**Kick-off memo: five-port, three-position air valve, 1/2 inch**

Our machine-building customers need a valve that drives a large double-acting air cylinder either way and stops it in mid-stroke. We want an air-piloted 5/3-way directional valve with a closed centre: with no pilot signal it returns by itself and shuts all five ports.

**Volume and price:** 8,000 a year. It is a mid-priced industrial product, so cost matters, but leaks cost us more.

**Connections**
- Five G1/2 ports. Fittings have up to 12 mm of thread and hexagons of 24 mm across flats.
- Two G1/8 pilot ports, for fittings with up to 7.5 mm of thread.
- Two M8 through-bolts on existing machine plates, on a diagonal: 78 mm along the valve, 52 mm across.

**Limits**
- No larger than 210 x 85 x 45 mm, without fittings. No heavier than 1 kg.

**Duty**
- Supply up to 16 bar; pilot air 3 to 10 bar. It must shift at 3 bar pilot with 16 bar on the supply.
- Flow at least 3,300 l/min (6 bar in, 1 bar drop), on every path.
- A stopped cylinder must not creep visibly in ten minutes.
- Ambient -25 to 70 °C; dry air filtered to 50 micrometres, no oil added in service. Mounted in any position.

**Service and range**
- A fitter must be able to change the seals with ordinary hand tools.
- A solenoid-piloted version may follow. Its pilot ends should be able to use the same tooling.

Processes and suppliers are open.

The designer's answer:

**What the brief fixes**

The hard cases are shifting at 3 bar pilot, returning against seal friction at 16 bar, and staying shut at centre. Flow sets the size of the openings. Lengths below are in mm; z runs from the pilot 12 end of the body to the pilot 14 end.

**1. One spool, with its seals standing still**

Separate poppets would need several seats and a linkage to time them. One sliding spool times all the paths. A lapped metal spool always leaks through its running gap, so a stopped cylinder would creep. Rubber rings on the spool would seal, but would cross the edges of the port openings at every stroke. I therefore put six seals in the bore and let smooth lands slide through them.

The chambers follow at a pitch of 16, in the order 3, 2, 1, 4, 5. The spool has three lands of 20 and two necks of 12. All lands have one diameter, so supply pressure gives no net end thrust.

**2. Stroke shared between tightness and flow**

At centre each land edge beside a neck overlaps its seal's middle by 1.4. Tolerances may take an estimated 0.9 of that, which leaves 0.5. The stroke is 7 each way. After the overlap, a 0.8 ramp and the 2.4 cage rim, it leaves a ring opening 2.4 wide: 2.43 x π x 20.4 = about 155 mm², the area of a 14 bore. The slot from each port is 18 x 10 with round ends, 159 mm², so it is no tighter than the ring.

**3. A stack of cages that carries the thrust**

Grooves cut directly in the body would be hard to reach and to inspect. Five cages, an end ring and a retainer hold the seals instead, and come out as one stack.
- Each spool seal has two wings, 2.6 across, behind a mouth of 1.1, so it stays put while a neck is under it.
- One ring's tongue forms the whole floor of both seal grooves. No joint lies under a sealing line.
- The spool seal has 2.25 of section in 2.1 of room, a squeeze of 7%. The outer O-ring has 1.5 in 1.2, or 20%.
- Thrust at 16 bar is 1.6 x π/4 x (29² - 20²) = 554 N. It passes through four posts and four struts, about 26 mm² at the gate dimple: 21 MPa in PPS-GF40. No rubber carries it.

**4. Pilot cylinders wider than the stack**

A straight 29 bore would give 198 N at 3 bar. The squeezed spring takes 146 N and the seals an estimated 50 N, so almost nothing would be left. A 33 cylinder gives 0.3 x π/4 x 33² = 257 N, or 1.3 times the need. The wider bore also lets the stack's O-rings pass the circlip groove and the vent untouched.

**5. A centre set by shoulders**

Two opposed springs balance at centre and push weakly near it. With 6.1 N/mm each, 55 N of friction could leave the spool 55 / 12.2 = 4.5 off centre, far more than the overlap. Instead, each spring is held compressed between a guide and a sliding seat, and a screw head retains the seat. At centre both seats just touch their caps, so any movement must overcome a whole preload.

The spring has 2 wire, 15 outside, 10.5 active coils and 54 free length. Fitted at 37 it gives 17 x 6.07 = 103 N, 1.9 times the friction. At 30 it gives 146 N. The springs lie in hollow pistons inside the spool's ends, which keeps the valve short.

**6. A body arranged round its ports**

Ports 5, 1 and 3 are on one narrow face, 2 and 4 on the other. In line, the three would be 30 apart, which just clears a 24 hexagon, 27.7 across corners; a stagger of 4.5 each way makes it 31.3, for more spanner room. All ports but 1 sit 2 off their chambers; on centre, port 3's thread would cut into a mounting hole. Each gallery is offset 2 toward its own port. Concentric, four of the five would break into the bottom of an opposite port; this leaves 0.9 of wall.

**7. Ends that route the pilot air**

Air enters a brass insert, rises through the cap, crosses under a cover and drops onto the piston. A cross passage into the riser is kept for a solenoid version and shut here by a ball. The piston stops on a polyurethane buffer that stands 0.5 proud of the cap.

**How each family is made at 8,000 a year**

- **Body:** 6063-T6 hollow extrusion, sawn, milled and bored, with a satin finish. A die casting would need the same machining and could open pores into the bores. The pilot cylinders are honed.
- **Spool:** 7075-T6, turned, its lands ground together, then hard-anodised.
- **Cages, end ring, retainer:** moulded PPS-GF40. Cage slides meet at the posts, so no parting line crosses a seal groove.
- **Caps and covers:** moulded PA6-GF30, with draft; the cap is cored from below and moulded round its insert.
- **Spool seals:** moulded NBR, parted on a flank so no flash lies on a crest.
- **Pistons, guides, seats, inserts:** turned. Pistons and guides are 6061-T6, seats and inserts brass.
- **Springs:** coiled stainless wire. **Buffers and label:** die-cut.
- **Bought:** O-rings, piston cup seals, circlip, shim, balls, screws and square nuts.

**Order of assembly**

1. Build the stack on a mandrel: end ring, then seals and cages in turn, then the retainer. Measure it and push it in from the 14 end.
2. Fit a shim picked to leave 0.1 of play, and the circlip.
3. Slide in the greased spool, thin end first. Its 21.5 end cannot enter the 20.4 stack, so it fits one way round only.
4. Assemble the spring packs. Stretch a cup seal onto each piston, press in its pack and slide it into the spool.
5. Fit ball, nuts, seal and buffer to each cap, and screw on the caps.
6. Add the covers last, because they overhang two cap screws each. Cycle, leak-test and label.

**Check against the brief**

| Target | Verdict |
|---|---|
| G1/2 fittings | Met: 13.5 of full thread for 12; port centres at least 31.3 apart for hexagons 27.7 across corners |
| G1/8 fittings | Met: 8.5 of full thread for 7.5 |
| M8 bolts, 78 x 52 | Met: 8.8 holes, 96.5 - 18.5 = 78 along and 2 x 26 = 52 across |
| 210 x 85 x 45 | Met: 188.6 x 74 x 40 over screw heads and inserts |
| 1 kg | Estimated 0.86 kg; to be weighed |
| 16 bar supply, 10 bar pilot | To be pressure-tested |
| Shift at 3 bar | 1.3 times the need on estimated friction; to be tested |
| 3,300 l/min | Estimated 3,700 at the worst cage angle; to be tested on all four paths |
| Self-return; no creep in ten minutes | 1.9 times estimated friction; both to be tested |
| -25 to 70 °C, dry air, life grease | To be tested |
| Any position | Met: springs centre the spool, not gravity; the moving parts weigh about 1 N, and the preload exceeds estimated friction by 103 - 55 = 48 N |
| Seal change | All seals come out with a screwdriver, circlip pliers and a drift; rebuilding the stack without the bench mandrel is to be tested |
| Solenoid version | Passage provided; that version is still to be designed, and only then will it show whether the cap's mould can serve both |
| 8,000 a year, mid price | Processes suit the volume; not costed, so parts and tooling have to be priced before release |

**Trade-offs I accept, and two more points still open**

- Only 0.5 of overlap remains at the worst tolerances. More would cost flow.
- The thin cage rims bend under seal thrust at an estimated 35 MPa, close to the fatigue strength of a weld line, about 40 MPa. This is open: they need a cycling test at 70 °C before release, and must be made thicker, at some cost in flow, if they crack.
- Flow varies a little with how the cages happen to be turned.
- A closed centre traps pressure, so the cylinder must be vented before service: a fitter who opens a line under pressure could be hit by a loose part or a cylinder that jumps. The label is still blank in the model; it and the instructions must therefore call for a hand-operated vent valve in each of the machine's lines from ports 2 and 4, and for a raised load to be propped and everyone to be clear of the cylinder's travel before they are opened, as the first one opened lets the air on the other side drive the piston. This is open too: the machine builders have yet to be asked whether they will fit these valves.

design.py (build123d, millimetres) builds the pieces and their assembly, and ends with product, the parts list, where each made piece names the folder of its shop programs. Its other words: bodies: what moves as one, the first standing still; joins: how the copies of a body hold; joints: a tree, each at 0 in the pose drawn; holds_by: the pair that keeps a setting, or hand, or load; flexible: thin and springy; stops: copies that meet at the end of a range; followers: pushed along until they touch; springs: their two ends; order: each copy with the way it comes from, and how far; show: about six seconds of the product at work; stands: false if it is held, hung or bolted down; mounted: what a wall, door or bench holds; set: formed after fitting; yearly: how many are made in a year; spec: the ratings, loads, sizes and flows of such a product; tolerances: datums, sizes and fits that matter, by piece.

FILE: design.py
"""5/3 pneumatic spool valve, G1/2: closed centre, spring centred, air piloted at both ends."""
from math import asin, atan2, cos, degrees, isclose, radians, tan

from build123d import *


# Threads: major diameter, pitch, core
PORT_D, PORT_PITCH, PORT_CORE = 20.955, 1.814, 19  # G1/2, ISO 228-1
PILOT_D, PILOT_PITCH, PILOT_CORE = 9.728, 0.907, 8.8  # G1/8, ISO 228-1
SCREW_D, SCREW_PITCH, SCREW_CORE = 5, 0.8, 4.2  # M5

# Body: z runs from the 12 end to the 14 end
WIDTH, DEPTH, LENGTH, BEVEL = 68, 40, 138, 0.8
BAND_W, BAND_DEPTH = 36, 0.4
MID, PITCH = 65, 16  # supply chamber, and from chamber to chamber
CHAMBERS = [MID + k * PITCH for k in range(-2, 3)]  # of ports 3, 2, 1, 4, 5
STAGGER = 4.5
PORTS = {3: (-1, STAGGER, 35), 2: (1, 0, 47), 1: (-1, -STAGGER, MID), 4: (1, 0, 79), 5: (-1, STAGGER, 95)}  # side, y, z
PORT_SINK = 22
PORT_THREAD, PORT_DEPTH = 15.3, 18.1
SLOT_L, SLOT_DEPTH = 18, 24  # from each port into its gallery
BORE, GALLERY_D, GALLERY_W = 29, 34, 10
GALLERY_OFFSET = 2  # toward its own port, which leaves a wall to the ports opposite
PILOT_BORE = 33  # 257 N at 3 bar; the stack's O-rings pass its groove and vent without touching
SHOULDER_BORE, SHOULDER_H = 27, 1.5  # the stack stands on it
LEAD_IN, LEAD_ANGLE = 0.8, 30  # on each edge that a seal touches on its way in
LEAD_RISE = LEAD_IN * tan(radians(LEAD_ANGLE))
CLIP_GROOVE, CLIP_SLOT = 34.7, 1.3  # for DIN 472 33 x 1.2
VENT_D, VENT_DEPTH = 2, 18.5  # behind each piston, beyond the cup seal's track
MOUNT_D, MOUNT_SINK, MOUNTS = 8.8, 10, [(-26, 18.5), (26, 96.5)]  # for M8
SCREW_X, SCREW_Y, SCREW_L = 27.5, 14.6, 14  # tightened to 2 Nm
SCREWS = [(i * SCREW_X, j * SCREW_Y) for i, j in ((-1, -1), (1, -1), (1, 1), (-1, 1))]
SCREW_THREAD, SCREW_DEPTH = 11.2, 12.5

# End cap: z runs outward from the body's end
DRAFT, PIN_DRAFT = 1, 0.6
FLANGE_H, CAP_H, SCREW_HOLE, SCREW_ROOM = 5, 18, 5.5, 11
PAD_X, PAD_START, PAD_W = -14.25, -24, 32.4
SLOPE_X, SLOPE, SLOPE_SKEW = 7.5, 28, 20
RIB_W, WAIST_X, WALL, WALL_ROOT, WEB_H = 4.6, 4.5, 2.2, 1.2, 8.6
PILOT_Z, PILOT_BOSS = 9, 17.6
SPARE_X, SPARE_Y, SPARE_Z, SPARE_BOSS = 18.5, -1.2, 8, 15.2
SPARE_DEPTH = 12.5  # blind
HUB_HOLE, HUB_FLOOR = 5.5, 4
RISER_X, RISER_D, FEED_D, DROP_X = -18, 3, 2.5, -11  # pilot air: in, up, under the cover and down
BALL_D, BALL_BOSS = 3, 7.4
BALL_SEAT, BALL_DEPTH, BALL_FLOOR, CROSS_D = 2.97, 1.7, 2.7, 2.4
WINDOW_W, WINDOW_TOP, LEDGE_GAP, LEDGE_LOW, LEDGE_TOP = 7.8, 14.9, 5.2, 10.8, 12.4
WINDOW_BACK = 6.8
CAP_RING, CAP_GROOVE_W, CAP_GROOVE_H = (34, 1.5), 2.1, 1.1  # O-ring bore and cord
RECESS_H, RECESS_RIM, BUFFER_SEAT, STOP_PAD = 1.5, 2.5, 26, 16  # cored underside; the spring seat stands on the pad
BUFFER_ID, BUFFER_OD, BUFFER_T = 19.5, 26.3, 2  # 90 Shore A; the piston stops on it
GRIPS, GRIP_D, GRIP_W = 6, 20.2, 2  # ribs round the pad pinch the buffer against its seat's wall, warm or cold
CORE_X, CORE_L, CORE_W, CORE_H = -9, 9, 8, 14.5  # room under the pad
CORE_PINS = [(x, side * y, d, CORE_H) for x, y, d in ((-6.4, 8.2, 4), (-1.6, 6, 3), (-21.6, 4.8, 3)) for side in (-1, 1)]  # x, y, diameter, depth
CORE_PINS += [(22.6, 6.5, 4, 6), (21.2, -8, 3, 6)]  # beside the spare boss

# Cover, and its screws and nuts
COVER_L, COVER_W, COVER_H, COVER_R = 19.5, 30, 4.2, 5
COVER_SCREW_D, COVER_SCREW_PITCH, COVER_SCREW_L, COVER_SCREW_Y, COVER_HOLE = 4, 0.7, 10, 10.5, 4.5  # tightened to 0.8 Nm
COVER_RING, COVER_RECESS, COVER_FILLET = (11, 1.5), 1.15, 0.4
NUT_W, NUT_H = 7, 2.2  # DIN 562 M4
HEADS = {4: (8, 3.1, 3.95), 5: (9.5, 3.7, 4.5)}  # ISO 14583: diameter, height, recess

# Pilot insert: z runs inward from its mouth
INSERT_D, INSERT_PROUD, INSERT_SINK = 14, 6, 10.2
INSERT_L, INSERT_SHANK, INSERT_THREAD, INSERT_DEPTH = 15, 13, 10.5, 12  # 8.5 of full thread
INSERT_GROOVE, INSERT_GROOVE_Z, INSERT_GROOVE_W = 11.8, 9, 2
EDGE, BREAK = 0.4, 0.2  # chamfers of turned edges

LABEL_W, LABEL_L, LABEL_T, LABEL_R, LABEL_Z = 33, 56, 0.1, 1, 109

# Spool, greased for life
STROKE, OVERLAP = 7, 1.4  # each way; opens a ring gap of about 155 mm2 at the seal
LAND_D, NECK_D, NECK_R = 20, 12, 2
RAMP_L, RAMP_ANGLE, RAMP_R = 0.8, 20, 0.4  # each land enters its seal on a ramp with a round toe
RAMP_RISE = RAMP_L * tan(radians(RAMP_ANGLE))
NECK_L = PITCH - 2 * (OVERLAP + RAMP_L)
KEY_D, KEY_L = 21.5, 9  # the 14 end is too thick for the stack, so the spool goes in one way round only
KEY_CONE = (KEY_D - LAND_D) / 2 / tan(radians(LEAD_ANGLE))
POCKET_D, POCKET_DEPTH, NOSE_ROOM = 17.5, 28, 8.5

# Spool seal, 70 Shore A: an oval ring, whose two wings lie behind the cages' lips while a neck is under it
# Moulded to 0.05 in section and squeezed 7%, as sliding air seals are, it presses on the land with 19 N, or 53 N when it holds 16 bar
SEAL_ID, SEAL_OD, SEAL_W = 19.8, 24.3, 1
WING_ID, WING_OD, WING_SPAN = 21.9, 23.7, 2.6

# Seal stack
BORE_RING = (26, 1.5)
CAGE_ID, LIP_OD, TONGUE_ID, TONGUE_OD, SOCKET_D, CAGE_OD = 20.4, 21.8, 24.2, 26.6, 26.7, 28.8
LIP_GAP, RING_GAP, TONGUE_H, CAGE_RIM, END_RING_H, RETAINER_H = 0.55, 0.95, 1.4, 2.3, 3, 4  # from the middle of a seal
TONGUE_R, GROOVE_R = (TONGUE_ID + TONGUE_OD) / 4, 0.2
TONGUE_BAND = [-0.08, 0.08]  # on its bore, which keeps the spool seal's squeeze between 2 and 11%
RING_HUB_H = 1  # on the end ring; leaves 1 between its gate and the piston at full stroke
CAGE_SILL = CAGE_RIM + (CAGE_OD - CAGE_ID) / 2 * tan(radians(DRAFT))  # a window's edge at the bore
POST_ID, POST_ANGLE, POST_FLARE = 20.8, 45, 24  # the posts' inner edges stand back from the spool
STRUT_W, STRUT_OD = 1.1, 26  # a strut between each two posts backs the thin rims against the seals' thrust
POST_BACK = Plane(Rot(Z=POST_ANGLE) * Pos(TONGUE_OD / 2, 0, PITCH / 2) * Rot(Y=90))
DIMPLE_D, DIMPLE_POINT = 1.8, 118  # a drill's point takes the gate off the back of one post, 1.2 inside the body's bore
DIMPLE_H = DIMPLE_D / 2 / tan(radians(DIMPLE_POINT / 2))
CLIP_T, CLIP_LUG, CLIP_B, CLIP_HOLE, CLIP_GAP = 1.2, 5.4, 3.3, 2.5, 6.6  # DIN 472 33 x 1.2
SHIM_ID, SHIM_OD, SHIM_T, STACK_PLAY = 25, 32.8, 1, 0.1  # drawn 1 thick, but picked by the stack's length to leave this play
STACK_Z = CHAMBERS[0] - PITCH / 2 - END_RING_H
PILOT_DEPTHS = [STACK_Z - SHOULDER_H, LENGTH - 2 * MID + STACK_Z]  # from each end of the body
CLIP_Z = CHAMBERS[-1] + PITCH / 2 + RETAINER_H + SHIM_T + STACK_PLAY + CLIP_T  # the groove's outer wall
VENTS = [PILOT_DEPTHS[0], CLIP_Z]

# Pistons: each lies loose in its end of the spool, and pilot air or its spring pushes it home
PISTON_D, PISTON_H = 32.2, 5.5
THIMBLE_D, THIMBLE_L, THIMBLE_BORE, THIMBLE_FLOOR = 17.3, 27.7, 15.5, 1.3
NOSE_D, NOSE_L, NOSE_BORE = 8, 5, 5
CUP_ID, CUP_H, CUP_GROOVE, CUP_SPREAD = 25, 3.25, 3.5, 0.3
CUP_Z = (PISTON_H - CUP_GROOVE) / 2
PISTON_Z = BUFFER_T - RECESS_H + STROKE
SPOOL_Z = PISTON_Z + PISTON_H
SPOOL_L = LENGTH - 2 * SPOOL_Z
NECKS = [z - SPOOL_Z for z in CHAMBERS[1::2]]

# Centring packs: a screw in the guide holds the seat against the spring's preload
# Spring 103 N at centre and 146 N (740 MPa) at full stroke; all seals together drag 55 N and 50 N there at 16 bar
SPRING_D, SPRING_WIRE, SPRING_COILS, SPRING_FREE = 15, 2, 10.5, 54
COLLAR_H, SPIGOT_D, SPIGOT_H = 1.2, 10.5, 3
SEAT_L, SEAT_BORE, SEAT_FLOOR, STEM_HOLE = 13, 8.5, 1.5, 6.7
STEM_D, STEM_THREAD, STEM_DEPTH = 6.5, 12, 14
PIN_D, PIN_L = 5.1, 4.5  # knurled, and pressed into the piston's nose; the knurl is drawn plain
PACK_L = SPOOL_Z + THIMBLE_L - THIMBLE_FLOOR  # from the cap to the piston's floor
SPRING_L = PACK_L - 2 * COLLAR_H
GUIDE_L = PACK_L - SEAT_L + SEAT_FLOOR

ON_BASE = (Align.CENTER, Align.CENTER, Align.MIN)
FLIP = Rot(X=180)


def body_outline():
    """Corners of the extruded section."""
    x, y = WIDTH / 2, DEPTH / 2
    quarter = [(x, y - BEVEL), (x - BEVEL, y), (BAND_W / 2, y), (BAND_W / 2 - BAND_DEPTH, y - BAND_DEPTH)]
    half = quarter + [(-u, v) for u, v in reversed(quarter)]
    return half + [(-u, -v) for u, v in half]


def narrow_face(side, y, z):
    return Plane((side * WIDTH / 2, y, z), x_dir=(0, 1, 0), z_dir=(side, 0, 0))


def make_body():
    r, mouth, pilot = BORE / 2, BORE / 2 + LEAD_RISE, PILOT_BORE / 2
    low, high = PILOT_DEPTHS[0], LENGTH - PILOT_DEPTHS[1]
    flank = [(mouth, GALLERY_W / 2), (r, GALLERY_W / 2 + LEAD_IN)]
    lead_ins = [(u, z + way * v) for z in CHAMBERS for way in (-1, 1) for u, v in flank[::way]]
    with BuildPart() as body:
        with BuildSketch():
            Polygon(*body_outline(), align=None)
        extrude(amount=LENGTH)
        with BuildSketch(Plane.XZ):  # pilot cylinder 12, shoulder, the stack's bore, pilot cylinder 14
            Polygon((0, 0), (pilot + LEAD_RISE, 0), (pilot, LEAD_IN), (pilot, low), (SHOULDER_BORE / 2, low), (SHOULDER_BORE / 2, STACK_Z),
                    (r, STACK_Z), *lead_ins, (r, high - LEAD_IN), (mouth, high),
                    (pilot, high), (pilot, LENGTH - LEAD_IN), (pilot + LEAD_RISE, LENGTH), (0, LENGTH), align=None)
            with Locations((0, CLIP_Z)):
                Rectangle(CLIP_GROOVE / 2, CLIP_SLOT, align=(Align.MIN, Align.MAX))
        revolve(axis=Axis.Z, mode=Mode.SUBTRACT)
        for (side, y, z), chamber in zip(PORTS.values(), CHAMBERS):
            with Locations((side * GALLERY_OFFSET, 0, chamber)):
                Cylinder(GALLERY_D / 2, GALLERY_W, mode=Mode.SUBTRACT)
            with Locations(narrow_face(side, y, z)):  # G1/2 port
                CounterSinkHole(PORT_D / 2, PORT_SINK / 2, PORT_THREAD, 90)
                Hole(PORT_CORE / 2, PORT_DEPTH)
            with BuildSketch(narrow_face(side, y, chamber)):
                SlotOverall(SLOT_L, GALLERY_W)
            extrude(amount=-SLOT_DEPTH, mode=Mode.SUBTRACT)
        with Locations(*[narrow_face(1, 0, z) for z in VENTS]):
            Hole(VENT_D / 2, VENT_DEPTH)
        with Locations(*[Plane((x, side * DEPTH / 2, z), z_dir=(0, side, 0)) for x, z in MOUNTS for side in (-1, 1)]):
            CounterSinkHole(MOUNT_D / 2, MOUNT_SINK / 2, DEPTH / 2, 90)
        with Locations(Plane.XY.offset(LENGTH), -Plane.XY), Locations(*SCREWS):
            Hole(SCREW_D / 2, SCREW_THREAD)
            Hole(SCREW_CORE / 2, SCREW_DEPTH)
    return body.part


def arch(d, height):
    """Section of a lying boss: round above its axis, drafted below."""
    with BuildSketch() as section:
        Trapezoid(d + 2 * height * tan(radians(DRAFT)), height, 90 - DRAFT, align=(Align.CENTER, Align.MIN))
        with Locations((0, height)):
            Circle(d / 2)
    return section.sketch


def rib_pockets():
    """The rooms between the side walls and the two ribs that run to the far screws."""
    rise = SCREW_Y / SCREW_X
    edge = RIB_W / 2 / cos(atan2(SCREW_Y, SCREW_X))
    wall = PAD_W / 2 - WALL
    with BuildSketch() as pockets:
        Polygon((WAIST_X, WAIST_X * rise + edge), ((wall - edge) / rise, wall), (PAD_X + WINDOW_W, wall), align=None)
        mirror(about=Plane.XZ)
        Polygon((edge / rise, 0), (WIDTH, edge - WIDTH * rise), (WIDTH, WIDTH * rise - edge), align=None)
        fillet(pockets.vertices(), 0.6)
    return pockets.sketch


def crown():
    """Pad, ribs and side walls of the cap, as they stand on its flange."""
    past_window, end = PAD_X + WINDOW_W / 2 + 0.5, SCREW_X - SCREW_ROOM / 4
    with BuildPart() as part:
        with BuildSketch(Plane.XY.offset(FLANGE_H)), Locations((PAD_START, 0)):
            Rectangle(end - PAD_START, PAD_W, align=(Align.MIN, Align.CENTER))
        extrude(amount=CAP_H - FLANGE_H, taper=DRAFT)
        with BuildSketch(Plane.YZ.offset(past_window)) as foot:  # the side walls blend into the flange
            with Locations((0, FLANGE_H)):
                Trapezoid(PAD_W, 2 * WALL_ROOT, 90 - DRAFT, align=(Align.CENTER, Align.MIN))
                Rectangle(PAD_W + 3 * WALL_ROOT, WALL_ROOT, align=(Align.CENTER, Align.MAX))
            fillet(foot.vertices().group_by(Axis.Y)[1].sort_by(Axis.X)[1:3], WALL_ROOT)
        extrude(amount=end - past_window)
        for side in (-1, 1):
            split(bisect_by=Plane(Pos(SLOPE_X, 0, CAP_H) * Rot(Z=side * SLOPE_SKEW) * Rot(Y=SLOPE)), keep=Keep.BOTTOM)
        with BuildSketch(Plane.XY.offset(FLANGE_H)):
            add(rib_pockets())
        extrude(amount=CAP_H, taper=-DRAFT, mode=Mode.SUBTRACT)
        with BuildSketch(Plane.XY.offset(FLANGE_H)), Locations((SPARE_X + 1, 0)):  # web from the ribs to the spare boss
            Rectangle(SCREW_X - SPARE_X - 2, 2 * SCREW_Y - RIB_W, align=(Align.MIN, Align.CENTER))
        extrude(amount=WEB_H - FLANGE_H, taper=DRAFT)
        with BuildSketch(Plane.XY.offset(FLANGE_H)), Locations(*SCREWS):  # room for the screw heads
            Circle(SCREW_ROOM / 2)
        extrude(amount=CAP_H, taper=-DRAFT, mode=Mode.SUBTRACT)
    return part.part


def nut_window(side):
    """The room of a side window, with two ledges for the square nut."""
    with BuildPart() as window:
        with BuildSketch(Plane((PAD_X, side * PAD_W / 2, 0), x_dir=(-side, 0, 0), z_dir=(0, side, 0))):
            for width, low, top in ((WINDOW_W, FLANGE_H, LEDGE_LOW), (LEDGE_GAP, LEDGE_LOW, LEDGE_TOP), (WINDOW_W, LEDGE_TOP, WINDOW_TOP)):
                with Locations((0, (low + top) / 2)):
                    Rectangle(width, top - low)
        extrude(amount=WINDOW_BACK - PAD_W / 2, taper=PIN_DRAFT)
    return window.part


def make_end_cap():
    ball_face = Plane((RISER_X, -DEPTH / 2, FLANGE_H), x_dir=(0, 0, -1), z_dir=(0, -1, 0))
    cored = [(ball_face, CROSS_D, DEPTH / 2),  # cross passage, shut by the ball
             (narrow_face(-1, 0, PILOT_Z), FEED_D, WIDTH / 2 + RISER_X),
             (Plane((RISER_X, 0, CAP_H)), RISER_D, CAP_H - FLANGE_H + RISER_D / 2),
             (Plane((DROP_X, 0, CAP_H)), RISER_D, CAP_H - CORE_H),
             (Plane((0, 0, CAP_H)), HUB_HOLE, CAP_H - HUB_FLOOR),  # where the ribs cross
             (narrow_face(1, SPARE_Y, SPARE_Z), PILOT_CORE, SPARE_DEPTH),
             *[(-Plane((x, y, 0)), d, depth) for x, y, d, depth in CORE_PINS]]
    with BuildPart() as cap:
        with BuildSketch(narrow_face(1, SPARE_Y, 0)):  # spare boss
            add(arch(SPARE_BOSS, SPARE_Z))
        extrude(amount=SPARE_X - WIDTH / 2)
        split(bisect_by=Plane(Pos(SPARE_X, 0, 0) * Rot(Y=90 + DRAFT)))
        with BuildSketch(Plane.YZ.offset(-WIDTH / 2)):  # pilot boss
            add(arch(PILOT_BOSS, PILOT_Z))
        extrude(amount=WIDTH / 2 + PAD_START + 1)
        with BuildSketch():  # flange
            RectangleRounded(WIDTH, DEPTH, BEVEL)
        extrude(amount=FLANGE_H, taper=DRAFT)
        add(crown())
        add([nut_window(-1), nut_window(1), INSERT_PLACE * insert_blank()], mode=Mode.SUBTRACT)
        with BuildSketch(ball_face):  # boss round the cross passage
            Circle(BALL_BOSS / 2)
        extrude(amount=WINDOW_BACK - DEPTH / 2 - 1, taper=-PIN_DRAFT)
        with BuildSketch(Plane(ball_face.origin, x_dir=(1, 0, 0))):  # the ball's seat, its rim hot-staked over the ball
            with Locations((0, BALL_DEPTH)):
                Circle(BALL_SEAT / 2)
                Rectangle(BALL_SEAT / 2, BALL_FLOOR - BALL_DEPTH, align=Align.MIN)
            split(bisect_by=Plane.YZ)
        revolve(axis=Axis(ball_face.origin, ball_face.z_dir), mode=Mode.SUBTRACT)
        for face, d, depth in cored:
            with BuildSketch(face):
                Circle(d / 2)
            extrude(amount=-depth, taper=PIN_DRAFT, mode=Mode.SUBTRACT)
        with BuildSketch(), Locations((CORE_X, 0)):  # leads the pilot air down to the piston
            RectangleRounded(CORE_L, CORE_W, 1)
        extrude(amount=CORE_H, taper=DRAFT, mode=Mode.SUBTRACT)
        with BuildSketch():  # recesses, which leave lands at the rim, the screws, the seal, the insert and the pad
            Rectangle(WIDTH - 2 * RECESS_RIM, DEPTH - 2 * RECESS_RIM)
            with Locations(*SCREWS):
                Circle(SCREW_ROOM / 2, mode=Mode.SUBTRACT)
            Circle(DEPTH / 2, mode=Mode.SUBTRACT)
            Rectangle(WIDTH / 2, INSERT_SHANK * 0.6, align=(Align.MAX, Align.CENTER), mode=Mode.SUBTRACT)
            fillet(vertices(), 0.6)
            Circle(BUFFER_SEAT / 2)
            Circle(STOP_PAD / 2, mode=Mode.SUBTRACT)
            with PolarLocations(STOP_PAD / 2, GRIPS, start_angle=180 / GRIPS):
                SlotOverall(GRIP_D - STOP_PAD, GRIP_W, mode=Mode.SUBTRACT)
        extrude(amount=RECESS_H, mode=Mode.SUBTRACT)
        with BuildSketch():  # O-ring groove
            Circle((sum(CAP_RING) + CAP_GROOVE_W) / 2)
            Circle((sum(CAP_RING) - CAP_GROOVE_W) / 2, mode=Mode.SUBTRACT)
        extrude(amount=CAP_GROOVE_H, mode=Mode.SUBTRACT)
        with Locations(Plane.XY.offset(FLANGE_H)), Locations(*SCREWS):
            Hole(SCREW_HOLE / 2, FLANGE_H)
        with Locations(*[(PAD_X, side * COVER_SCREW_Y, CAP_H) for side in (-1, 1)]):
            Hole(COVER_HOLE / 2, CAP_H - LEDGE_TOP)
    return cap.part


def make_cover():
    lean = 2 * COVER_H * tan(radians(DRAFT))
    with BuildPart() as cover:
        with BuildSketch():
            RectangleRounded(COVER_L, COVER_W, BEVEL)
        with BuildSketch(Plane.XY.offset(COVER_H)):
            RectangleRounded(COVER_L - lean, COVER_W - lean, COVER_R)
        loft()
        Cylinder(COVER_RING[0] / 2 + COVER_RING[1], COVER_RECESS, align=ON_BASE, mode=Mode.SUBTRACT)  # pilot air crosses inside the O-ring
        fillet(cover.edges(Select.LAST).sort_by(Axis.Z)[-1], COVER_FILLET)
        with Locations((0, -COVER_SCREW_Y), (0, COVER_SCREW_Y)):
            Hole(COVER_HOLE / 2)
    return cover.part


def insert_blank():  # the knurl is drawn plain
    """The insert's outside: a knurled shank against torque, a groove against pull."""
    with BuildPart() as blank:
        Cylinder(INSERT_D / 2, INSERT_PROUD, align=ON_BASE)
        Cylinder(INSERT_SHANK / 2, INSERT_L, align=ON_BASE)
        rims = blank.edges().filter_by(GeomType.CIRCLE).sort_by(Axis.Z)
        chamfer([rims[0], rims[-1]], EDGE)
        with BuildSketch(Plane.XY.offset(INSERT_GROOVE_Z)):
            Circle(INSERT_D / 2)
            Circle(INSERT_GROOVE / 2, mode=Mode.SUBTRACT)
        extrude(amount=INSERT_GROOVE_W, mode=Mode.SUBTRACT)
    return blank.part


def make_pilot_insert():
    with BuildPart() as insert:
        add(insert_blank())
        with Locations(-Plane.XY):  # G1/8 port
            CounterSinkHole(PILOT_D / 2, INSERT_SINK / 2, INSERT_THREAD, 90)
            Hole(PILOT_CORE / 2, INSERT_DEPTH)
            Hole(FEED_D / 2)
    return insert.part


def make_label():
    with BuildPart() as label:
        with BuildSketch():
            RectangleRounded(LABEL_W, LABEL_L, LABEL_R)
        extrude(amount=LABEL_T)
    return label.part


def seal_seat(tongue, *back):
    """Section of a ring beside a pair of seals, with a lip that hooks the spool seal's wing.
    One ring's tongue is the whole floor of both grooves, and ends in the next ring's socket."""
    if tongue:
        joint = [(TONGUE_ID / 2, TONGUE_H), (TONGUE_ID / 2, -TONGUE_H), (TONGUE_OD / 2, -TONGUE_H), (TONGUE_OD / 2, RING_GAP)]
    else:
        joint = [(SOCKET_D / 2, TONGUE_H), (SOCKET_D / 2, RING_GAP)]
    with BuildSketch() as section:
        Polygon((CAGE_ID / 2, LIP_GAP), (LIP_OD / 2, LIP_GAP), (LIP_OD / 2, TONGUE_H), *joint, (CAGE_OD / 2, RING_GAP), *back, align=None)
        fillet([v for v in section.vertices() if v.Y < CAGE_RIM - GROOVE_R and v.X < CAGE_OD / 2 - GROOVE_R], GROOVE_R)
    return section.sketch


def cage_strut():
    """A blade that stands edge-on to the air: its flanks are drafted outward, its inner edge toward both rims."""
    r, low, high = CAGE_ID / 2, CAGE_RIM, PITCH - CAGE_RIM
    crest = r - (PITCH / 2 - CAGE_SILL) * tan(radians(PIN_DRAFT))
    with BuildPart() as strut:
        with BuildSketch(Plane.YZ.offset(crest)), Locations((0, PITCH / 2)):
            Rectangle(STRUT_W, PITCH)
        extrude(amount=STRUT_OD / 2 - crest, taper=PIN_DRAFT)
        with BuildSketch(Plane.XZ):
            Polygon((r, low), (CAGE_OD / 2, low), (CAGE_OD / 2, high), (r, high), (r, PITCH - CAGE_SILL), (crest, PITCH / 2), (r, CAGE_SILL), align=None)
        revolve(axis=Axis.Z, mode=Mode.INTERSECT)
    return strut.part


def cage_blank():
    """The cage as moulded: two rims, four posts that point at the spool and four struts, with room for air outside them."""
    span, sill = (CAGE_OD - POST_ID) / 2, [(CAGE_OD / 2, CAGE_RIM), (CAGE_ID / 2, CAGE_SILL)]
    flare, strut = span * tan(radians(POST_FLARE)), cage_strut()
    with BuildPart() as blank:
        with BuildSketch(Plane.XY.offset(CAGE_RIM)):
            with PolarLocations(POST_ID / 2, 4, start_angle=POST_ANGLE):
                Polygon((0, 0), (span, -flare), (span, flare), align=None)
            Circle(TONGUE_OD / 2, mode=Mode.INTERSECT)
        extrude(amount=PITCH - 2 * CAGE_RIM)
        for tongue, end in ((False, Plane.XZ), (True, Plane((0, 0, PITCH), x_dir=(1, 0, 0), z_dir=(0, 1, 0)))):
            with BuildSketch(end):
                add(seal_seat(tongue, *sill))
            revolve(axis=Axis.Z)
        with PolarLocations(0, 4):
            add(strut)
    return blank.part


def make_cage():
    with BuildPart() as cage:
        add(cage_blank())
        with Locations(-POST_BACK):
            Cone(DIMPLE_D / 2, 0, DIMPLE_H, align=ON_BASE, mode=Mode.SUBTRACT)
    return cage.part


def make_end_ring():  # its hub lies in the body's shoulder, where a drift pushes the stack out
    hub_h = END_RING_H + RING_HUB_H
    with BuildPart() as ring:
        with BuildSketch(Plane.XZ):
            add(seal_seat(True, (CAGE_OD / 2, END_RING_H), (TONGUE_OD / 2, END_RING_H), (TONGUE_ID / 2, hub_h), (CAGE_ID / 2, hub_h)))
        revolve(axis=Axis.Z)
    return ring.part


def make_retainer():  # its back is sunk for the spool's thick end
    with BuildPart() as retainer:
        with BuildSketch(Plane.XZ):
            add(seal_seat(False, (CAGE_OD / 2, RETAINER_H), (TONGUE_ID / 2, RETAINER_H), (CAGE_ID / 2, CAGE_RIM)))
        revolve(axis=Axis.Z)
    return retainer.part


def make_spool_seal():
    with BuildPart() as seal:
        with BuildSketch(Plane.XZ) as section:
            with Locations((WING_ID / 2, 0)):
                Rectangle((WING_OD - WING_ID) / 2, WING_SPAN, align=(Align.MIN, Align.CENTER))
            fillet(section.vertices(), GROOVE_R)
            with Locations((SEAL_ID / 2, 0)):
                SlotOverall((SEAL_OD - SEAL_ID) / 2, SEAL_W, align=(Align.MIN, Align.CENTER))
            fillet(section.vertices().sort_by_distance((WING_ID / 2, 0))[:2], GROOVE_R)
        revolve(axis=Axis.Z)
    return seal.part


def make_spool():
    r, key = LAND_D / 2, SPOOL_L - KEY_L
    flank = [(NECK_D / 2, NECK_L / 2), (r - RAMP_RISE, NECK_L / 2), (r, NECK_L / 2 + RAMP_L)]
    necks = [(u, z + way * v) for z in NECKS for way in (-1, 1) for u, v in flank[::way]]
    with BuildPart() as spool:
        with BuildSketch(Plane.XZ) as half:
            Polygon((0, 0), (r - RAMP_RISE, 0), (r, RAMP_L), *necks, (r, key - KEY_CONE), (KEY_D / 2, key),
                    (KEY_D / 2, SPOOL_L - LEAD_IN), (KEY_D / 2 - LEAD_RISE, SPOOL_L), (0, SPOOL_L), align=None)
            for (u, _), radius in zip(flank, (NECK_R, RAMP_R)):
                fillet([v for v in half.vertices() if isclose(v.X, u)], radius)
        revolve(axis=Axis.Z)
        with Locations(Plane.XY.offset(SPOOL_L), -Plane.XY):  # pockets for the pistons
            CounterSinkHole(POCKET_D / 2, POCKET_D / 2 + BREAK, POCKET_DEPTH, 90)
            Hole(NOSE_ROOM / 2, POCKET_DEPTH + NOSE_L)
    return spool.part


def make_piston():  # z runs inward from the face that stops on the buffer
    with BuildPart() as piston:
        with BuildSketch(Plane.XZ) as half:
            Rectangle(PISTON_D / 2, PISTON_H, align=Align.MIN)
            chamfer(half.vertices().group_by(Axis.X)[-1], BREAK)
            Rectangle(THIMBLE_D / 2, PISTON_H + THIMBLE_L, align=Align.MIN)
            chamfer(half.vertices().group_by(Axis.Y)[-1].sort_by(Axis.X)[-1], EDGE)
            Rectangle(NOSE_D / 2, PISTON_H + THIMBLE_L + NOSE_L, align=Align.MIN)
            with Locations((CUP_ID / 2, CUP_Z)):
                Rectangle(PISTON_D, CUP_GROOVE, align=Align.MIN, mode=Mode.SUBTRACT)
        revolve(axis=Axis.Z)
        with Locations(-Plane.XY):  # blind, so that no pilot air gets past the centring pack
            CounterSinkHole(THIMBLE_BORE / 2, THIMBLE_BORE / 2 + EDGE, PACK_L - PISTON_Z, 90)
            Hole(NOSE_BORE / 2, PACK_L - PISTON_Z + NOSE_L)
    return piston.part


def make_spring_seat():  # z runs inward from the collar that touches the cap
    with BuildPart() as seat:
        Cylinder(SPIGOT_D / 2, SEAT_L, align=ON_BASE)
        chamfer(seat.edges().sort_by(Axis.Z)[-1], EDGE)
        Cylinder(SPRING_D / 2, COLLAR_H, align=ON_BASE)
        with Locations(-Plane.XY):  # the screw's head travels in the bore; its floor is the shoulder that sets the centre
            CounterBoreHole(STEM_HOLE / 2, SEAT_BORE / 2, SEAT_L - SEAT_FLOOR)
    return seat.part


def make_spring_guide():  # z runs outward from the collar that stands in the piston
    with BuildPart() as guide:
        Cylinder(SPIGOT_D / 2, COLLAR_H + SPIGOT_H, align=ON_BASE)
        chamfer(guide.edges().sort_by(Axis.Z)[-1], EDGE)
        Cylinder(SPRING_D / 2, COLLAR_H, align=ON_BASE)
        Cylinder(STEM_D / 2, GUIDE_L, align=ON_BASE)
        chamfer(guide.edges().sort_by(Axis.Z)[-1], BREAK)
        with Locations((0, 0, -PIN_L)):
            Cylinder(PIN_D / 2, PIN_L, align=ON_BASE)
        chamfer(guide.edges().sort_by(Axis.Z)[0], EDGE)
        with Locations((0, 0, GUIDE_L)):  # M4
            Hole(COVER_SCREW_D / 2, STEM_THREAD)
            Hole((COVER_SCREW_D - COVER_SCREW_PITCH) / 2, STEM_DEPTH)
    return guide.part


def plain_ring(bore, outside, height):
    with BuildPart() as ring:
        Cylinder(outside / 2, height, align=ON_BASE)
        Hole(bore / 2)
    return ring.part


def make_spring():
    return plain_ring(SPRING_D - 2 * SPRING_WIRE, SPRING_D, SPRING_L)


def make_buffer():
    return plain_ring(BUFFER_ID, BUFFER_OD, BUFFER_T)


def make_shim():
    return plain_ring(SHIM_ID, SHIM_OD, SHIM_T)


def make_cup_seal():  # lips at z = 0, toward the pilot air
    inner, outer = CUP_ID / 2, PILOT_BORE / 2
    with BuildPart() as seal:
        with BuildSketch(Plane.XZ):
            Polygon((inner - CUP_SPREAD, 0.5), (inner, 0), (inner + 0.7, 0), ((inner + outer) / 2, CUP_H / 2), (outer - 0.7, 0),
                    (outer, 0), (outer + CUP_SPREAD, 0.5), (PISTON_D / 2, CUP_H), (inner, CUP_H), align=None)
        revolve(axis=Axis.Z)
    return seal.part


def make_o_ring(bore, cord):
    with BuildPart() as ring:
        Torus((bore + cord) / 2, cord / 2)
    return ring.part


def make_circlip():
    outer = CLIP_GROOVE / 2
    reach, across = outer - CLIP_LUG + CLIP_HOLE, CLIP_GAP / 2 + CLIP_HOLE
    with BuildPart() as clip:
        with BuildSketch():
            Circle(outer + CLIP_B)
            with Locations((0, -0.2 * CLIP_B)):
                Circle(outer - 0.8 * CLIP_B, mode=Mode.SUBTRACT)
            for side in (-1, 1):  # lugs for the pliers
                with Locations(Rot(Z=side * degrees(asin(across / reach))) * Pos(0, -reach)):
                    Circle(CLIP_HOLE)
                    Rectangle(2 * CLIP_HOLE, CLIP_LUG, align=(Align.CENTER, Align.MAX))
                    Circle(CLIP_HOLE / 2, mode=Mode.SUBTRACT)
            Circle(outer, mode=Mode.INTERSECT)
            Rectangle(CLIP_GAP, CLIP_GROOVE, align=(Align.CENTER, Align.MAX), mode=Mode.SUBTRACT)
        extrude(amount=CLIP_T)
    return clip.part


def make_screw(d, length):
    head_d, head_h, recess = HEADS[d]
    with BuildPart() as screw:
        with BuildSketch(Plane.XZ):
            with BuildLine():
                Polyline((recess / 2, head_h), (0, head_h), (0, -length), (0.4 * d, -length), (d / 2, 0.1 * d - length), (d / 2, 0), (head_d / 2, 0), (head_d / 2, 0.6 * head_h))
                RadiusArc((recess / 2, head_h), (head_d / 2, 0.6 * head_h), 0.7 * d)
            make_face()
        revolve(axis=Axis.Z)
        with BuildSketch(Plane.XY.offset(head_h)):  # six-lobed recess
            Circle(0.48 * recess)
            with PolarLocations(0.53 * recess, 6):
                Circle(0.18 * recess, mode=Mode.SUBTRACT)
        extrude(amount=-head_h / 2, mode=Mode.SUBTRACT)
    return screw.part


def make_square_nut():
    with BuildPart() as nut:
        Box(NUT_W, NUT_W, NUT_H, align=ON_BASE)
        Hole(COVER_SCREW_D / 2)
    return nut.part


def make_ball():
    with BuildPart() as ball:
        Sphere(BALL_D / 2)
    return ball.part


BASE = CAP_H + COVER_H + HEADS[COVER_SCREW_D][1]
OUTWARD = [Pos(Z=BASE) * FLIP, Pos(Z=BASE + LENGTH)]
INWARD = [end * FLIP for end in OUTWARD]
SEALS = [Pos(Z=BASE + CHAMBERS[0] + (k - 0.5) * PITCH) for k in range(6)]
INSERT_PLACE = Pos(-WIDTH / 2 - INSERT_PROUD, 0, PILOT_Z) * Rot(Y=90)
COVER_SCREWS = [end * Pos(PAD_X, side * COVER_SCREW_Y) for end in OUTWARD for side in (-1, 1)]
NUT_Z = WINDOW_TOP - NUT_H - (PAD_W / 2 - COVER_SCREW_Y) * tan(radians(PIN_DRAFT))

if __name__ == "__main__":
    end_cap, cover, insert, ball, nut = make_end_cap(), make_cover(), make_pilot_insert(), make_ball(), make_square_nut()
    cage, spool_seal, piston, cup_seal, buffer = make_cage(), make_spool_seal(), make_piston(), make_cup_seal(), make_buffer()
    seat, guide, spring = make_spring_seat(), make_spring_guide(), make_spring()
    cap_seal, cover_seal = make_o_ring(*CAP_RING), make_o_ring(*COVER_RING)
    bore_seal = make_o_ring((TONGUE_OD + BORE) / 2 - BORE_RING[1], BORE_RING[1])  # stretched onto the cages
    cap_screw, cover_screw = make_screw(SCREW_D, SCREW_L), make_screw(COVER_SCREW_D, COVER_SCREW_L)
    assembly = Compound(children=[
        Pos(Z=BASE) * make_body(),  # Body-1
        Pos(0, BAND_DEPTH - DEPTH / 2, BASE + LABEL_Z) * Rot(X=90) * make_label(),  # Label-1
        Pos(Z=BASE + SPOOL_Z) * make_spool(),  # Spool-1
        *[place * cage for place in SEALS[:-1]],  # Cage
        *[place * spool_seal for place in SEALS],  # Spool seal
        *[place * bore_seal for place in SEALS],  # Bore seal
        SEALS[0] * FLIP * make_end_ring(),  # End ring-1
        SEALS[-1] * make_retainer(),  # Retainer-1
        SEALS[-1] * Pos(Z=RETAINER_H) * make_shim(),  # Shim-1
        Pos(Z=BASE + CLIP_Z - CLIP_T) * Rot(Z=90) * make_circlip(),  # Circlip-1
        *[end * Pos(Z=PISTON_Z) * piston for end in INWARD],  # Piston
        *[end * Pos(Z=PISTON_Z + CUP_Z + CUP_GROOVE - CUP_H) * cup_seal for end in INWARD],  # Piston seal
        *[end * seat for end in INWARD],  # Spring seat
        *[end * Pos(Z=COLLAR_H) * spring for end in INWARD],  # Spring
        *[end * Pos(Z=PACK_L) * FLIP * guide for end in INWARD],  # Spring guide
        *[end * Pos(Z=PACK_L - GUIDE_L) * FLIP * cover_screw for end in INWARD],  # Spring screw
        *[end * Pos(Z=-RECESS_H) * buffer for end in INWARD],  # Buffer
        *[end * end_cap for end in OUTWARD],  # End cap
        *[end * INSERT_PLACE * insert for end in OUTWARD],  # Pilot insert
        *[end * Pos(RISER_X, BALL_DEPTH - DEPTH / 2, FLANGE_H) * ball for end in OUTWARD],  # Ball plug
        *[end * Pos(Z=CAP_GROOVE_H / 2) * cap_seal for end in OUTWARD],  # Cap seal
        *[end * Pos(x, y, FLANGE_H) * cap_screw for end in OUTWARD for x, y in SCREWS],  # Cap screw
        *[end * Pos(PAD_X, 0, CAP_H) * cover for end in OUTWARD],  # Cover
        *[end * Pos(PAD_X, 0, CAP_H + COVER_RECESS / 2) * cover_seal for end in OUTWARD],  # Cover seal
        *[place * Pos(Z=NUT_Z) * nut for place in COVER_SCREWS],  # Square nut
        *[place * Pos(Z=CAP_H + COVER_H) * cover_screw for place in COVER_SCREWS],  # Cover screw
    ])


def put(names, way, travel):
    return {"put": names, "from": way, "travel": travel}


def stack_steps():
    """The stack is built on a mandrel on the bench, checked and measured, and pushed in as one through the 14 end."""
    up, layers = [0, 0, 1], []
    for k in range(1, 7):
        layers += [[f"Spool seal-{k}", f"Bore seal-{k}"], [f"Cage-{k}" if k < 6 else "Retainer-1"]]
    return [{"group": "stack", "steps": [{"put": ["End ring-1"]}, *[put(names, up, 10) for names in layers]]},
            *[put([name], up, LENGTH) for name in ("@stack", "Shim-1", "Circlip-1", "Spool-1")]]


def piston_steps(n, way):  # the seal is stretched over the piston's rim
    out = [0, 0, way]
    pack = [{"put": [f"Spring guide-{n}"]}, *[put([f"{name}-{n}"], out, 30) for name in ("Spring", "Spring seat", "Spring screw")]]
    unit = [{"put": [f"Piston-{n}"]}, put([f"Piston seal-{n}"], out, 10), put([f"@pack {n}"], out, 45)]
    return [{"group": f"pack {n}", "steps": pack}, {"group": f"piston {n}", "steps": unit}, put([f"@piston {n}"], out, 50)]


def cap_steps(n, way):  # the cap is not pushed onto its insert but moulded round it
    out = [0, 0, way]
    steps = [{"put": [f"Pilot insert-{n}"]}, put([f"End cap-{n}"], [1, 0, 0], 10), put([f"Ball plug-{n}"], [0, -way, 0], 6),
             put([f"Square nut-{2 * n - 1}"], [0, -way, 0], 15), put([f"Square nut-{2 * n}"], [0, way, 0], 15), put([f"Cap seal-{n}", f"Buffer-{n}"], [0, 0, -way], 5)]
    return [{"group": f"cap {n}", "steps": steps}, put([f"@cap {n}"], out, 20), put([f"Cap screw-{4 * n - k}" for k in range(4)], out, 30),
            put([f"Cover seal-{n}"], out, 5), put([f"Cover-{n}"], out, 8), put([f"Cover screw-{2 * n - k}" for k in range(2)], out, 15)]


def mouth(port):
    side, y, z = PORTS[port]
    return [side * (WIDTH / 2 - 3), y, BASE + z]


def thread(male, d, pitch, start, end):
    return {"male": male, "d": d, "pitch": pitch, "from": [0, 0, start], "to": [0, 0, end]}


def placed(band, *faces):
    return [{"at": face, "place": band} for face in faces]


def o_ring(size):
    return {"bought": "ORING {}x{}".format(*size), "material": "rubber NBR", "finish": "black rubber"}


def fastener(name, grams, *threads):
    return {"bought": name, "material": "steel", "finish": "zinc steel", "grams": grams, "threads": threads}


m4_screw = fastener("pan head screw ISO 14583 M4x10, 8.8, with thread lock patch", 1.9, thread(True, COVER_SCREW_D, COVER_SCREW_PITCH, 0, -COVER_SCREW_L))

product = {
    "name": "5/3 pneumatic spool valve G1/2, air piloted, closed centre",
    "yearly": 8000,
    "pieces": {
        "Body": {"folder": "body", "material": "aluminium 6063-T6", "finish": "satin aluminium"},
        "End cap": {"folder": "end_cap", "material": "PA6-GF30", "finish": "#38383a plastic", "set": True},
        "Cover": {"folder": "cover", "material": "PA6-GF30", "finish": "#38383a plastic"},
        "Pilot insert": {"folder": "pilot_insert", "material": "brass C360", "finish": "nickel"},
        "Label": {"folder": "label", "material": "PET", "finish": "white plastic"},
        "Spool": {"folder": "spool", "material": "aluminium 7075-T6", "finish": "hard anodised aluminium"},
        "Piston": {"folder": "piston", "material": "aluminium 6061-T6", "finish": "anodised aluminium"},
        "Cage": {"folder": "cage", "material": "PPS-GF40", "finish": "brown plastic"},
        "End ring": {"folder": "end_ring", "material": "PPS-GF40", "finish": "brown plastic"},
        "Retainer": {"folder": "retainer", "material": "PPS-GF40", "finish": "brown plastic"},
        "Spring seat": {"folder": "spring_seat", "material": "brass C360", "finish": "brass"},
        "Spring guide": {"folder": "spring_guide", "material": "aluminium 6061-T6", "finish": "anodised aluminium"},
        "Spring": {"folder": "spring", "material": "stainless steel 304", "finish": "stainless steel"},
        "Spool seal": {"folder": "spool_seal", "material": "rubber NBR", "finish": "black rubber"},
        "Buffer": {"folder": "buffer", "material": "rubber PU", "finish": "yellow rubber"},
        "Bore seal": o_ring(BORE_RING),
        "Cap seal": o_ring(CAP_RING),
        "Cover seal": o_ring(COVER_RING),
        "Piston seal": {"bought": "pneumatic piston cup seal 33 x 25 x 3.25, polyurethane, 16 bar", "material": "rubber PU", "finish": "blue rubber", "grams": 1.1},
        "Circlip": {"bought": "bore circlip DIN 472 33 x 1.2, groove 34.7 x 1.3", "material": "spring steel", "finish": "blackened spring steel", "grams": 2.3, "flexible": True},
        "Shim": {"bought": "shim ring 25 x 33 x 1, stainless steel A2", "material": "stainless steel 304", "finish": "stainless steel", "grams": 2.8},
        "Ball plug": {"bought": "BALL 3", "material": "stainless steel 316", "finish": "stainless steel"},
        "Cap screw": fastener("pan head screw ISO 14583 M5x14, 8.8, with thread lock patch", 3.7, thread(True, SCREW_D, SCREW_PITCH, 0, -SCREW_L)),
        "Cover screw": m4_screw,
        "Spring screw": m4_screw,
        "Square nut": fastener("square nut DIN 562 M4", 0.6, thread(False, COVER_SCREW_D, COVER_SCREW_PITCH, 0, NUT_H)),
    },
    "bodies": {"housing": ["Body-1"], "spool": ["Spool-1", *[f"{name}-{n}" for name in ("Piston", "Piston seal", "Spring guide", "Spring screw") for n in (1, 2)]],
               "seat 12": ["Spring seat-1"], "seat 14": ["Spring seat-2"]},
    "joins": [["Label-1", "Body-1", "glue"],
              *[[f"End cap-{n}", f"Pilot insert-{n}", "overmould"] for n in (1, 2)],
              ["Circlip-1", "Body-1", "snap"],  # sprung into its groove with pliers
              *[[f"Ball plug-{n}", f"End cap-{n}", "press"] for n in (1, 2)],
              *[[f"End cap-{n}", f"Ball plug-{n}", "stake"] for n in (1, 2)],
              *[[f"Buffer-{n}", f"End cap-{n}", "press"] for n in (1, 2)],
              *[[f"Spring guide-{n}", f"Piston-{n}", "press"] for n in (1, 2)],
              # Only the friction of the squeezed bore seals keeps the stack from turning, and it works at any angle
              *[[f"Bore seal-{k}", "Body-1", "press"] for k in range(1, 7)],
              *[[f"Bore seal-{k + 1}", f"Cage-{k}", "press"] for k in range(1, 6)],
              ["Bore seal-1", "End ring-1", "press"]],
    "joints": [
        # Only pilot air holds the spool shifted; the springs hold it at centre
        {"name": "shift", "type": "slide", "on": "housing", "moves": "spool", "at": [0, 0, BASE + MID], "axis": [0, 0, 1], "range": [-STROKE, STROKE], "holds_by": "load"},
        {"name": "centring 12", "type": "slide", "on": "spool", "moves": "seat 12", "at": [0, 0, BASE + SEAT_L], "axis": [0, 0, 1], "range": [0, STROKE]},
        {"name": "centring 14", "type": "slide", "on": "spool", "moves": "seat 14", "at": [0, 0, BASE + LENGTH - SEAT_L], "axis": [0, 0, -1], "range": [0, STROKE]},
    ],
    "stops": [{"joint": "shift", "at": -STROKE, "between": ["Piston-1", "Buffer-1"]},
              {"joint": "shift", "at": STROKE, "between": ["Piston-2", "Buffer-2"]},
              {"joint": "centring 12", "at": 0, "between": ["Spring seat-1", "Spring screw-1"]},
              {"joint": "centring 14", "at": 0, "between": ["Spring seat-2", "Spring screw-2"]}],
    "followers": [{"joint": "centring 12", "between": ["Spring seat-1", "End cap-1"], "toward": -1},
                  {"joint": "centring 14", "between": ["Spring seat-2", "End cap-2"], "toward": -1}],
    "springs": [{"copy": f"Spring-{n}", "from": [seat_body, (end * Pos(Z=COLLAR_H)).position], "to": ["spool", (end * Pos(Z=COLLAR_H + SPRING_L)).position]}
                for n, seat_body, end in zip((1, 2), ("seat 12", "seat 14"), INWARD)],
    "order": [{"put": ["Body-1"]}, *stack_steps(), *piston_steps(1, -1), *piston_steps(2, 1), *cap_steps(1, -1), *cap_steps(2, 1), put(["Label-1"], [0, -1, 0], 5)],
    "show": [{"move": {"shift": at}, "seconds": 1.5} for at in (-STROKE, 0, STROKE, 0)],
    "stands": False,
    "mounted": ["Body-1"],
    "tolerances": {  # the lengths from the body's 12 end to a seal, and from a cap to a land's edge, add up to 0.9 at worst, of the 1.4 overlap
        "Body": {"general": "ISO 2768-mK", "datums": [[WIDTH / 3, 0, 0], [0, BORE / 2, MID + PITCH / 2]],
                 "features": [{"at": [0, BORE / 2, MID + PITCH / 2], "size": "H8", "ra": 0.8},
                              *[{"at": [0, PILOT_BORE / 2, z], "size": "H9", "ra": 0.4} for z in (STROKE, LENGTH - STROKE)],
                              *placed(0.05, [WIDTH / 3, 0, LENGTH], [0, (BORE + SHOULDER_BORE) / 4, STACK_Z])]},
        "Spool": {"general": "ISO 2768-fH",
                  "features": [{"at": [LAND_D / 2, 0, MID - SPOOL_Z], "size": "h7", "ra": 0.2},
                               *placed(0.05, [(POCKET_D + KEY_D) / 4, 0, SPOOL_L], *[[POCKET_D / 2, 0, z + way * NECK_L / 2] for z in NECKS for way in (-1, 1)])]},
        "Cage": {"datums": [[0, TONGUE_R, TONGUE_H]],
                 "features": [{"at": [0, TONGUE_ID / 2, PITCH], "size": TONGUE_BAND}, *placed(0.06, [0, TONGUE_R, PITCH + TONGUE_H])]},
        "End ring": {"datums": [[0, (CAGE_OD + TONGUE_OD) / 4, END_RING_H]],
                     "features": [{"at": [0, TONGUE_ID / 2, 0], "size": TONGUE_BAND}, *placed(0.06, [0, TONGUE_R, -TONGUE_H])]},
        "End cap": {"datums": [[0, DEPTH / 2 - 0.5, 0]], "features": placed(0.08, [STOP_PAD / 3, 0, 0])},
        "Piston": {"general": "ISO 2768-fH", "datums": [[CUP_ID / 2, 0, PISTON_H]], "features": placed(0.05, [THIMBLE_BORE / 3, 0, PACK_L - PISTON_Z])},
        "Spring guide": {"general": "ISO 2768-fH", "datums": [[SPIGOT_D / 2, 0, 0]], "features": placed(0.03, [(STEM_D + COVER_SCREW_D) / 4, 0, GUIDE_L])},
        "Spring seat": {"general": "ISO 2768-fH", "datums": [[SPIGOT_D / 2, 0, 0]], "features": placed(0.03, [(STEM_HOLE + SEAT_BORE) / 4, 0, SEAT_L - SEAT_FLOOR])}},
    "spec": {
        "size": [WIDTH + INSERT_PROUD, DEPTH, LENGTH + 2 * BASE], "grams": 950, "celsius": [-25, 70],
        "mates": [*[["Body-1", "G1/2 port", [side * WIDTH / 2, y, BASE + z], [side, 0, 0]] for side, y, z in PORTS.values()],
                  *[[f"Pilot insert-{n}", "G1/8 port", (end * INSERT_PLACE).position, [-1, 0, 0]] for n, end in enumerate(OUTWARD, 1)]],
        "loads": [{"in": "Body-1", "bar": 16}, {"in": "End cap-1", "bar": 10}, {"in": "End cap-2", "bar": 10}],
        "work": [{"drive": "shift", "by": "fluid", "out": "shift", "travel": 2 * STROKE, "newtons": 55, "rated": 257}],  # drag of all seals at 16 bar, on top of the spring; pilot force at 3 bar
        "flows": [{"of": "air", "bar": 16, "in": mouth(a), "out": mouth(b), "open": {"shift": way * STROKE}, "shut": {"shift": 0}, "bore": 14}
                  for a, b, way in ((1, 4, -1), (2, 3, -1), (1, 2, 1), (4, 5, 1))]
        + [{"of": "air", "bar": 10, "in": (end * INSERT_PLACE * Pos(Z=3)).position, "out": (end * Pos(DROP_X, 0, -STROKE / 2)).position, "bore": 2} for end in OUTWARD],
    },
}
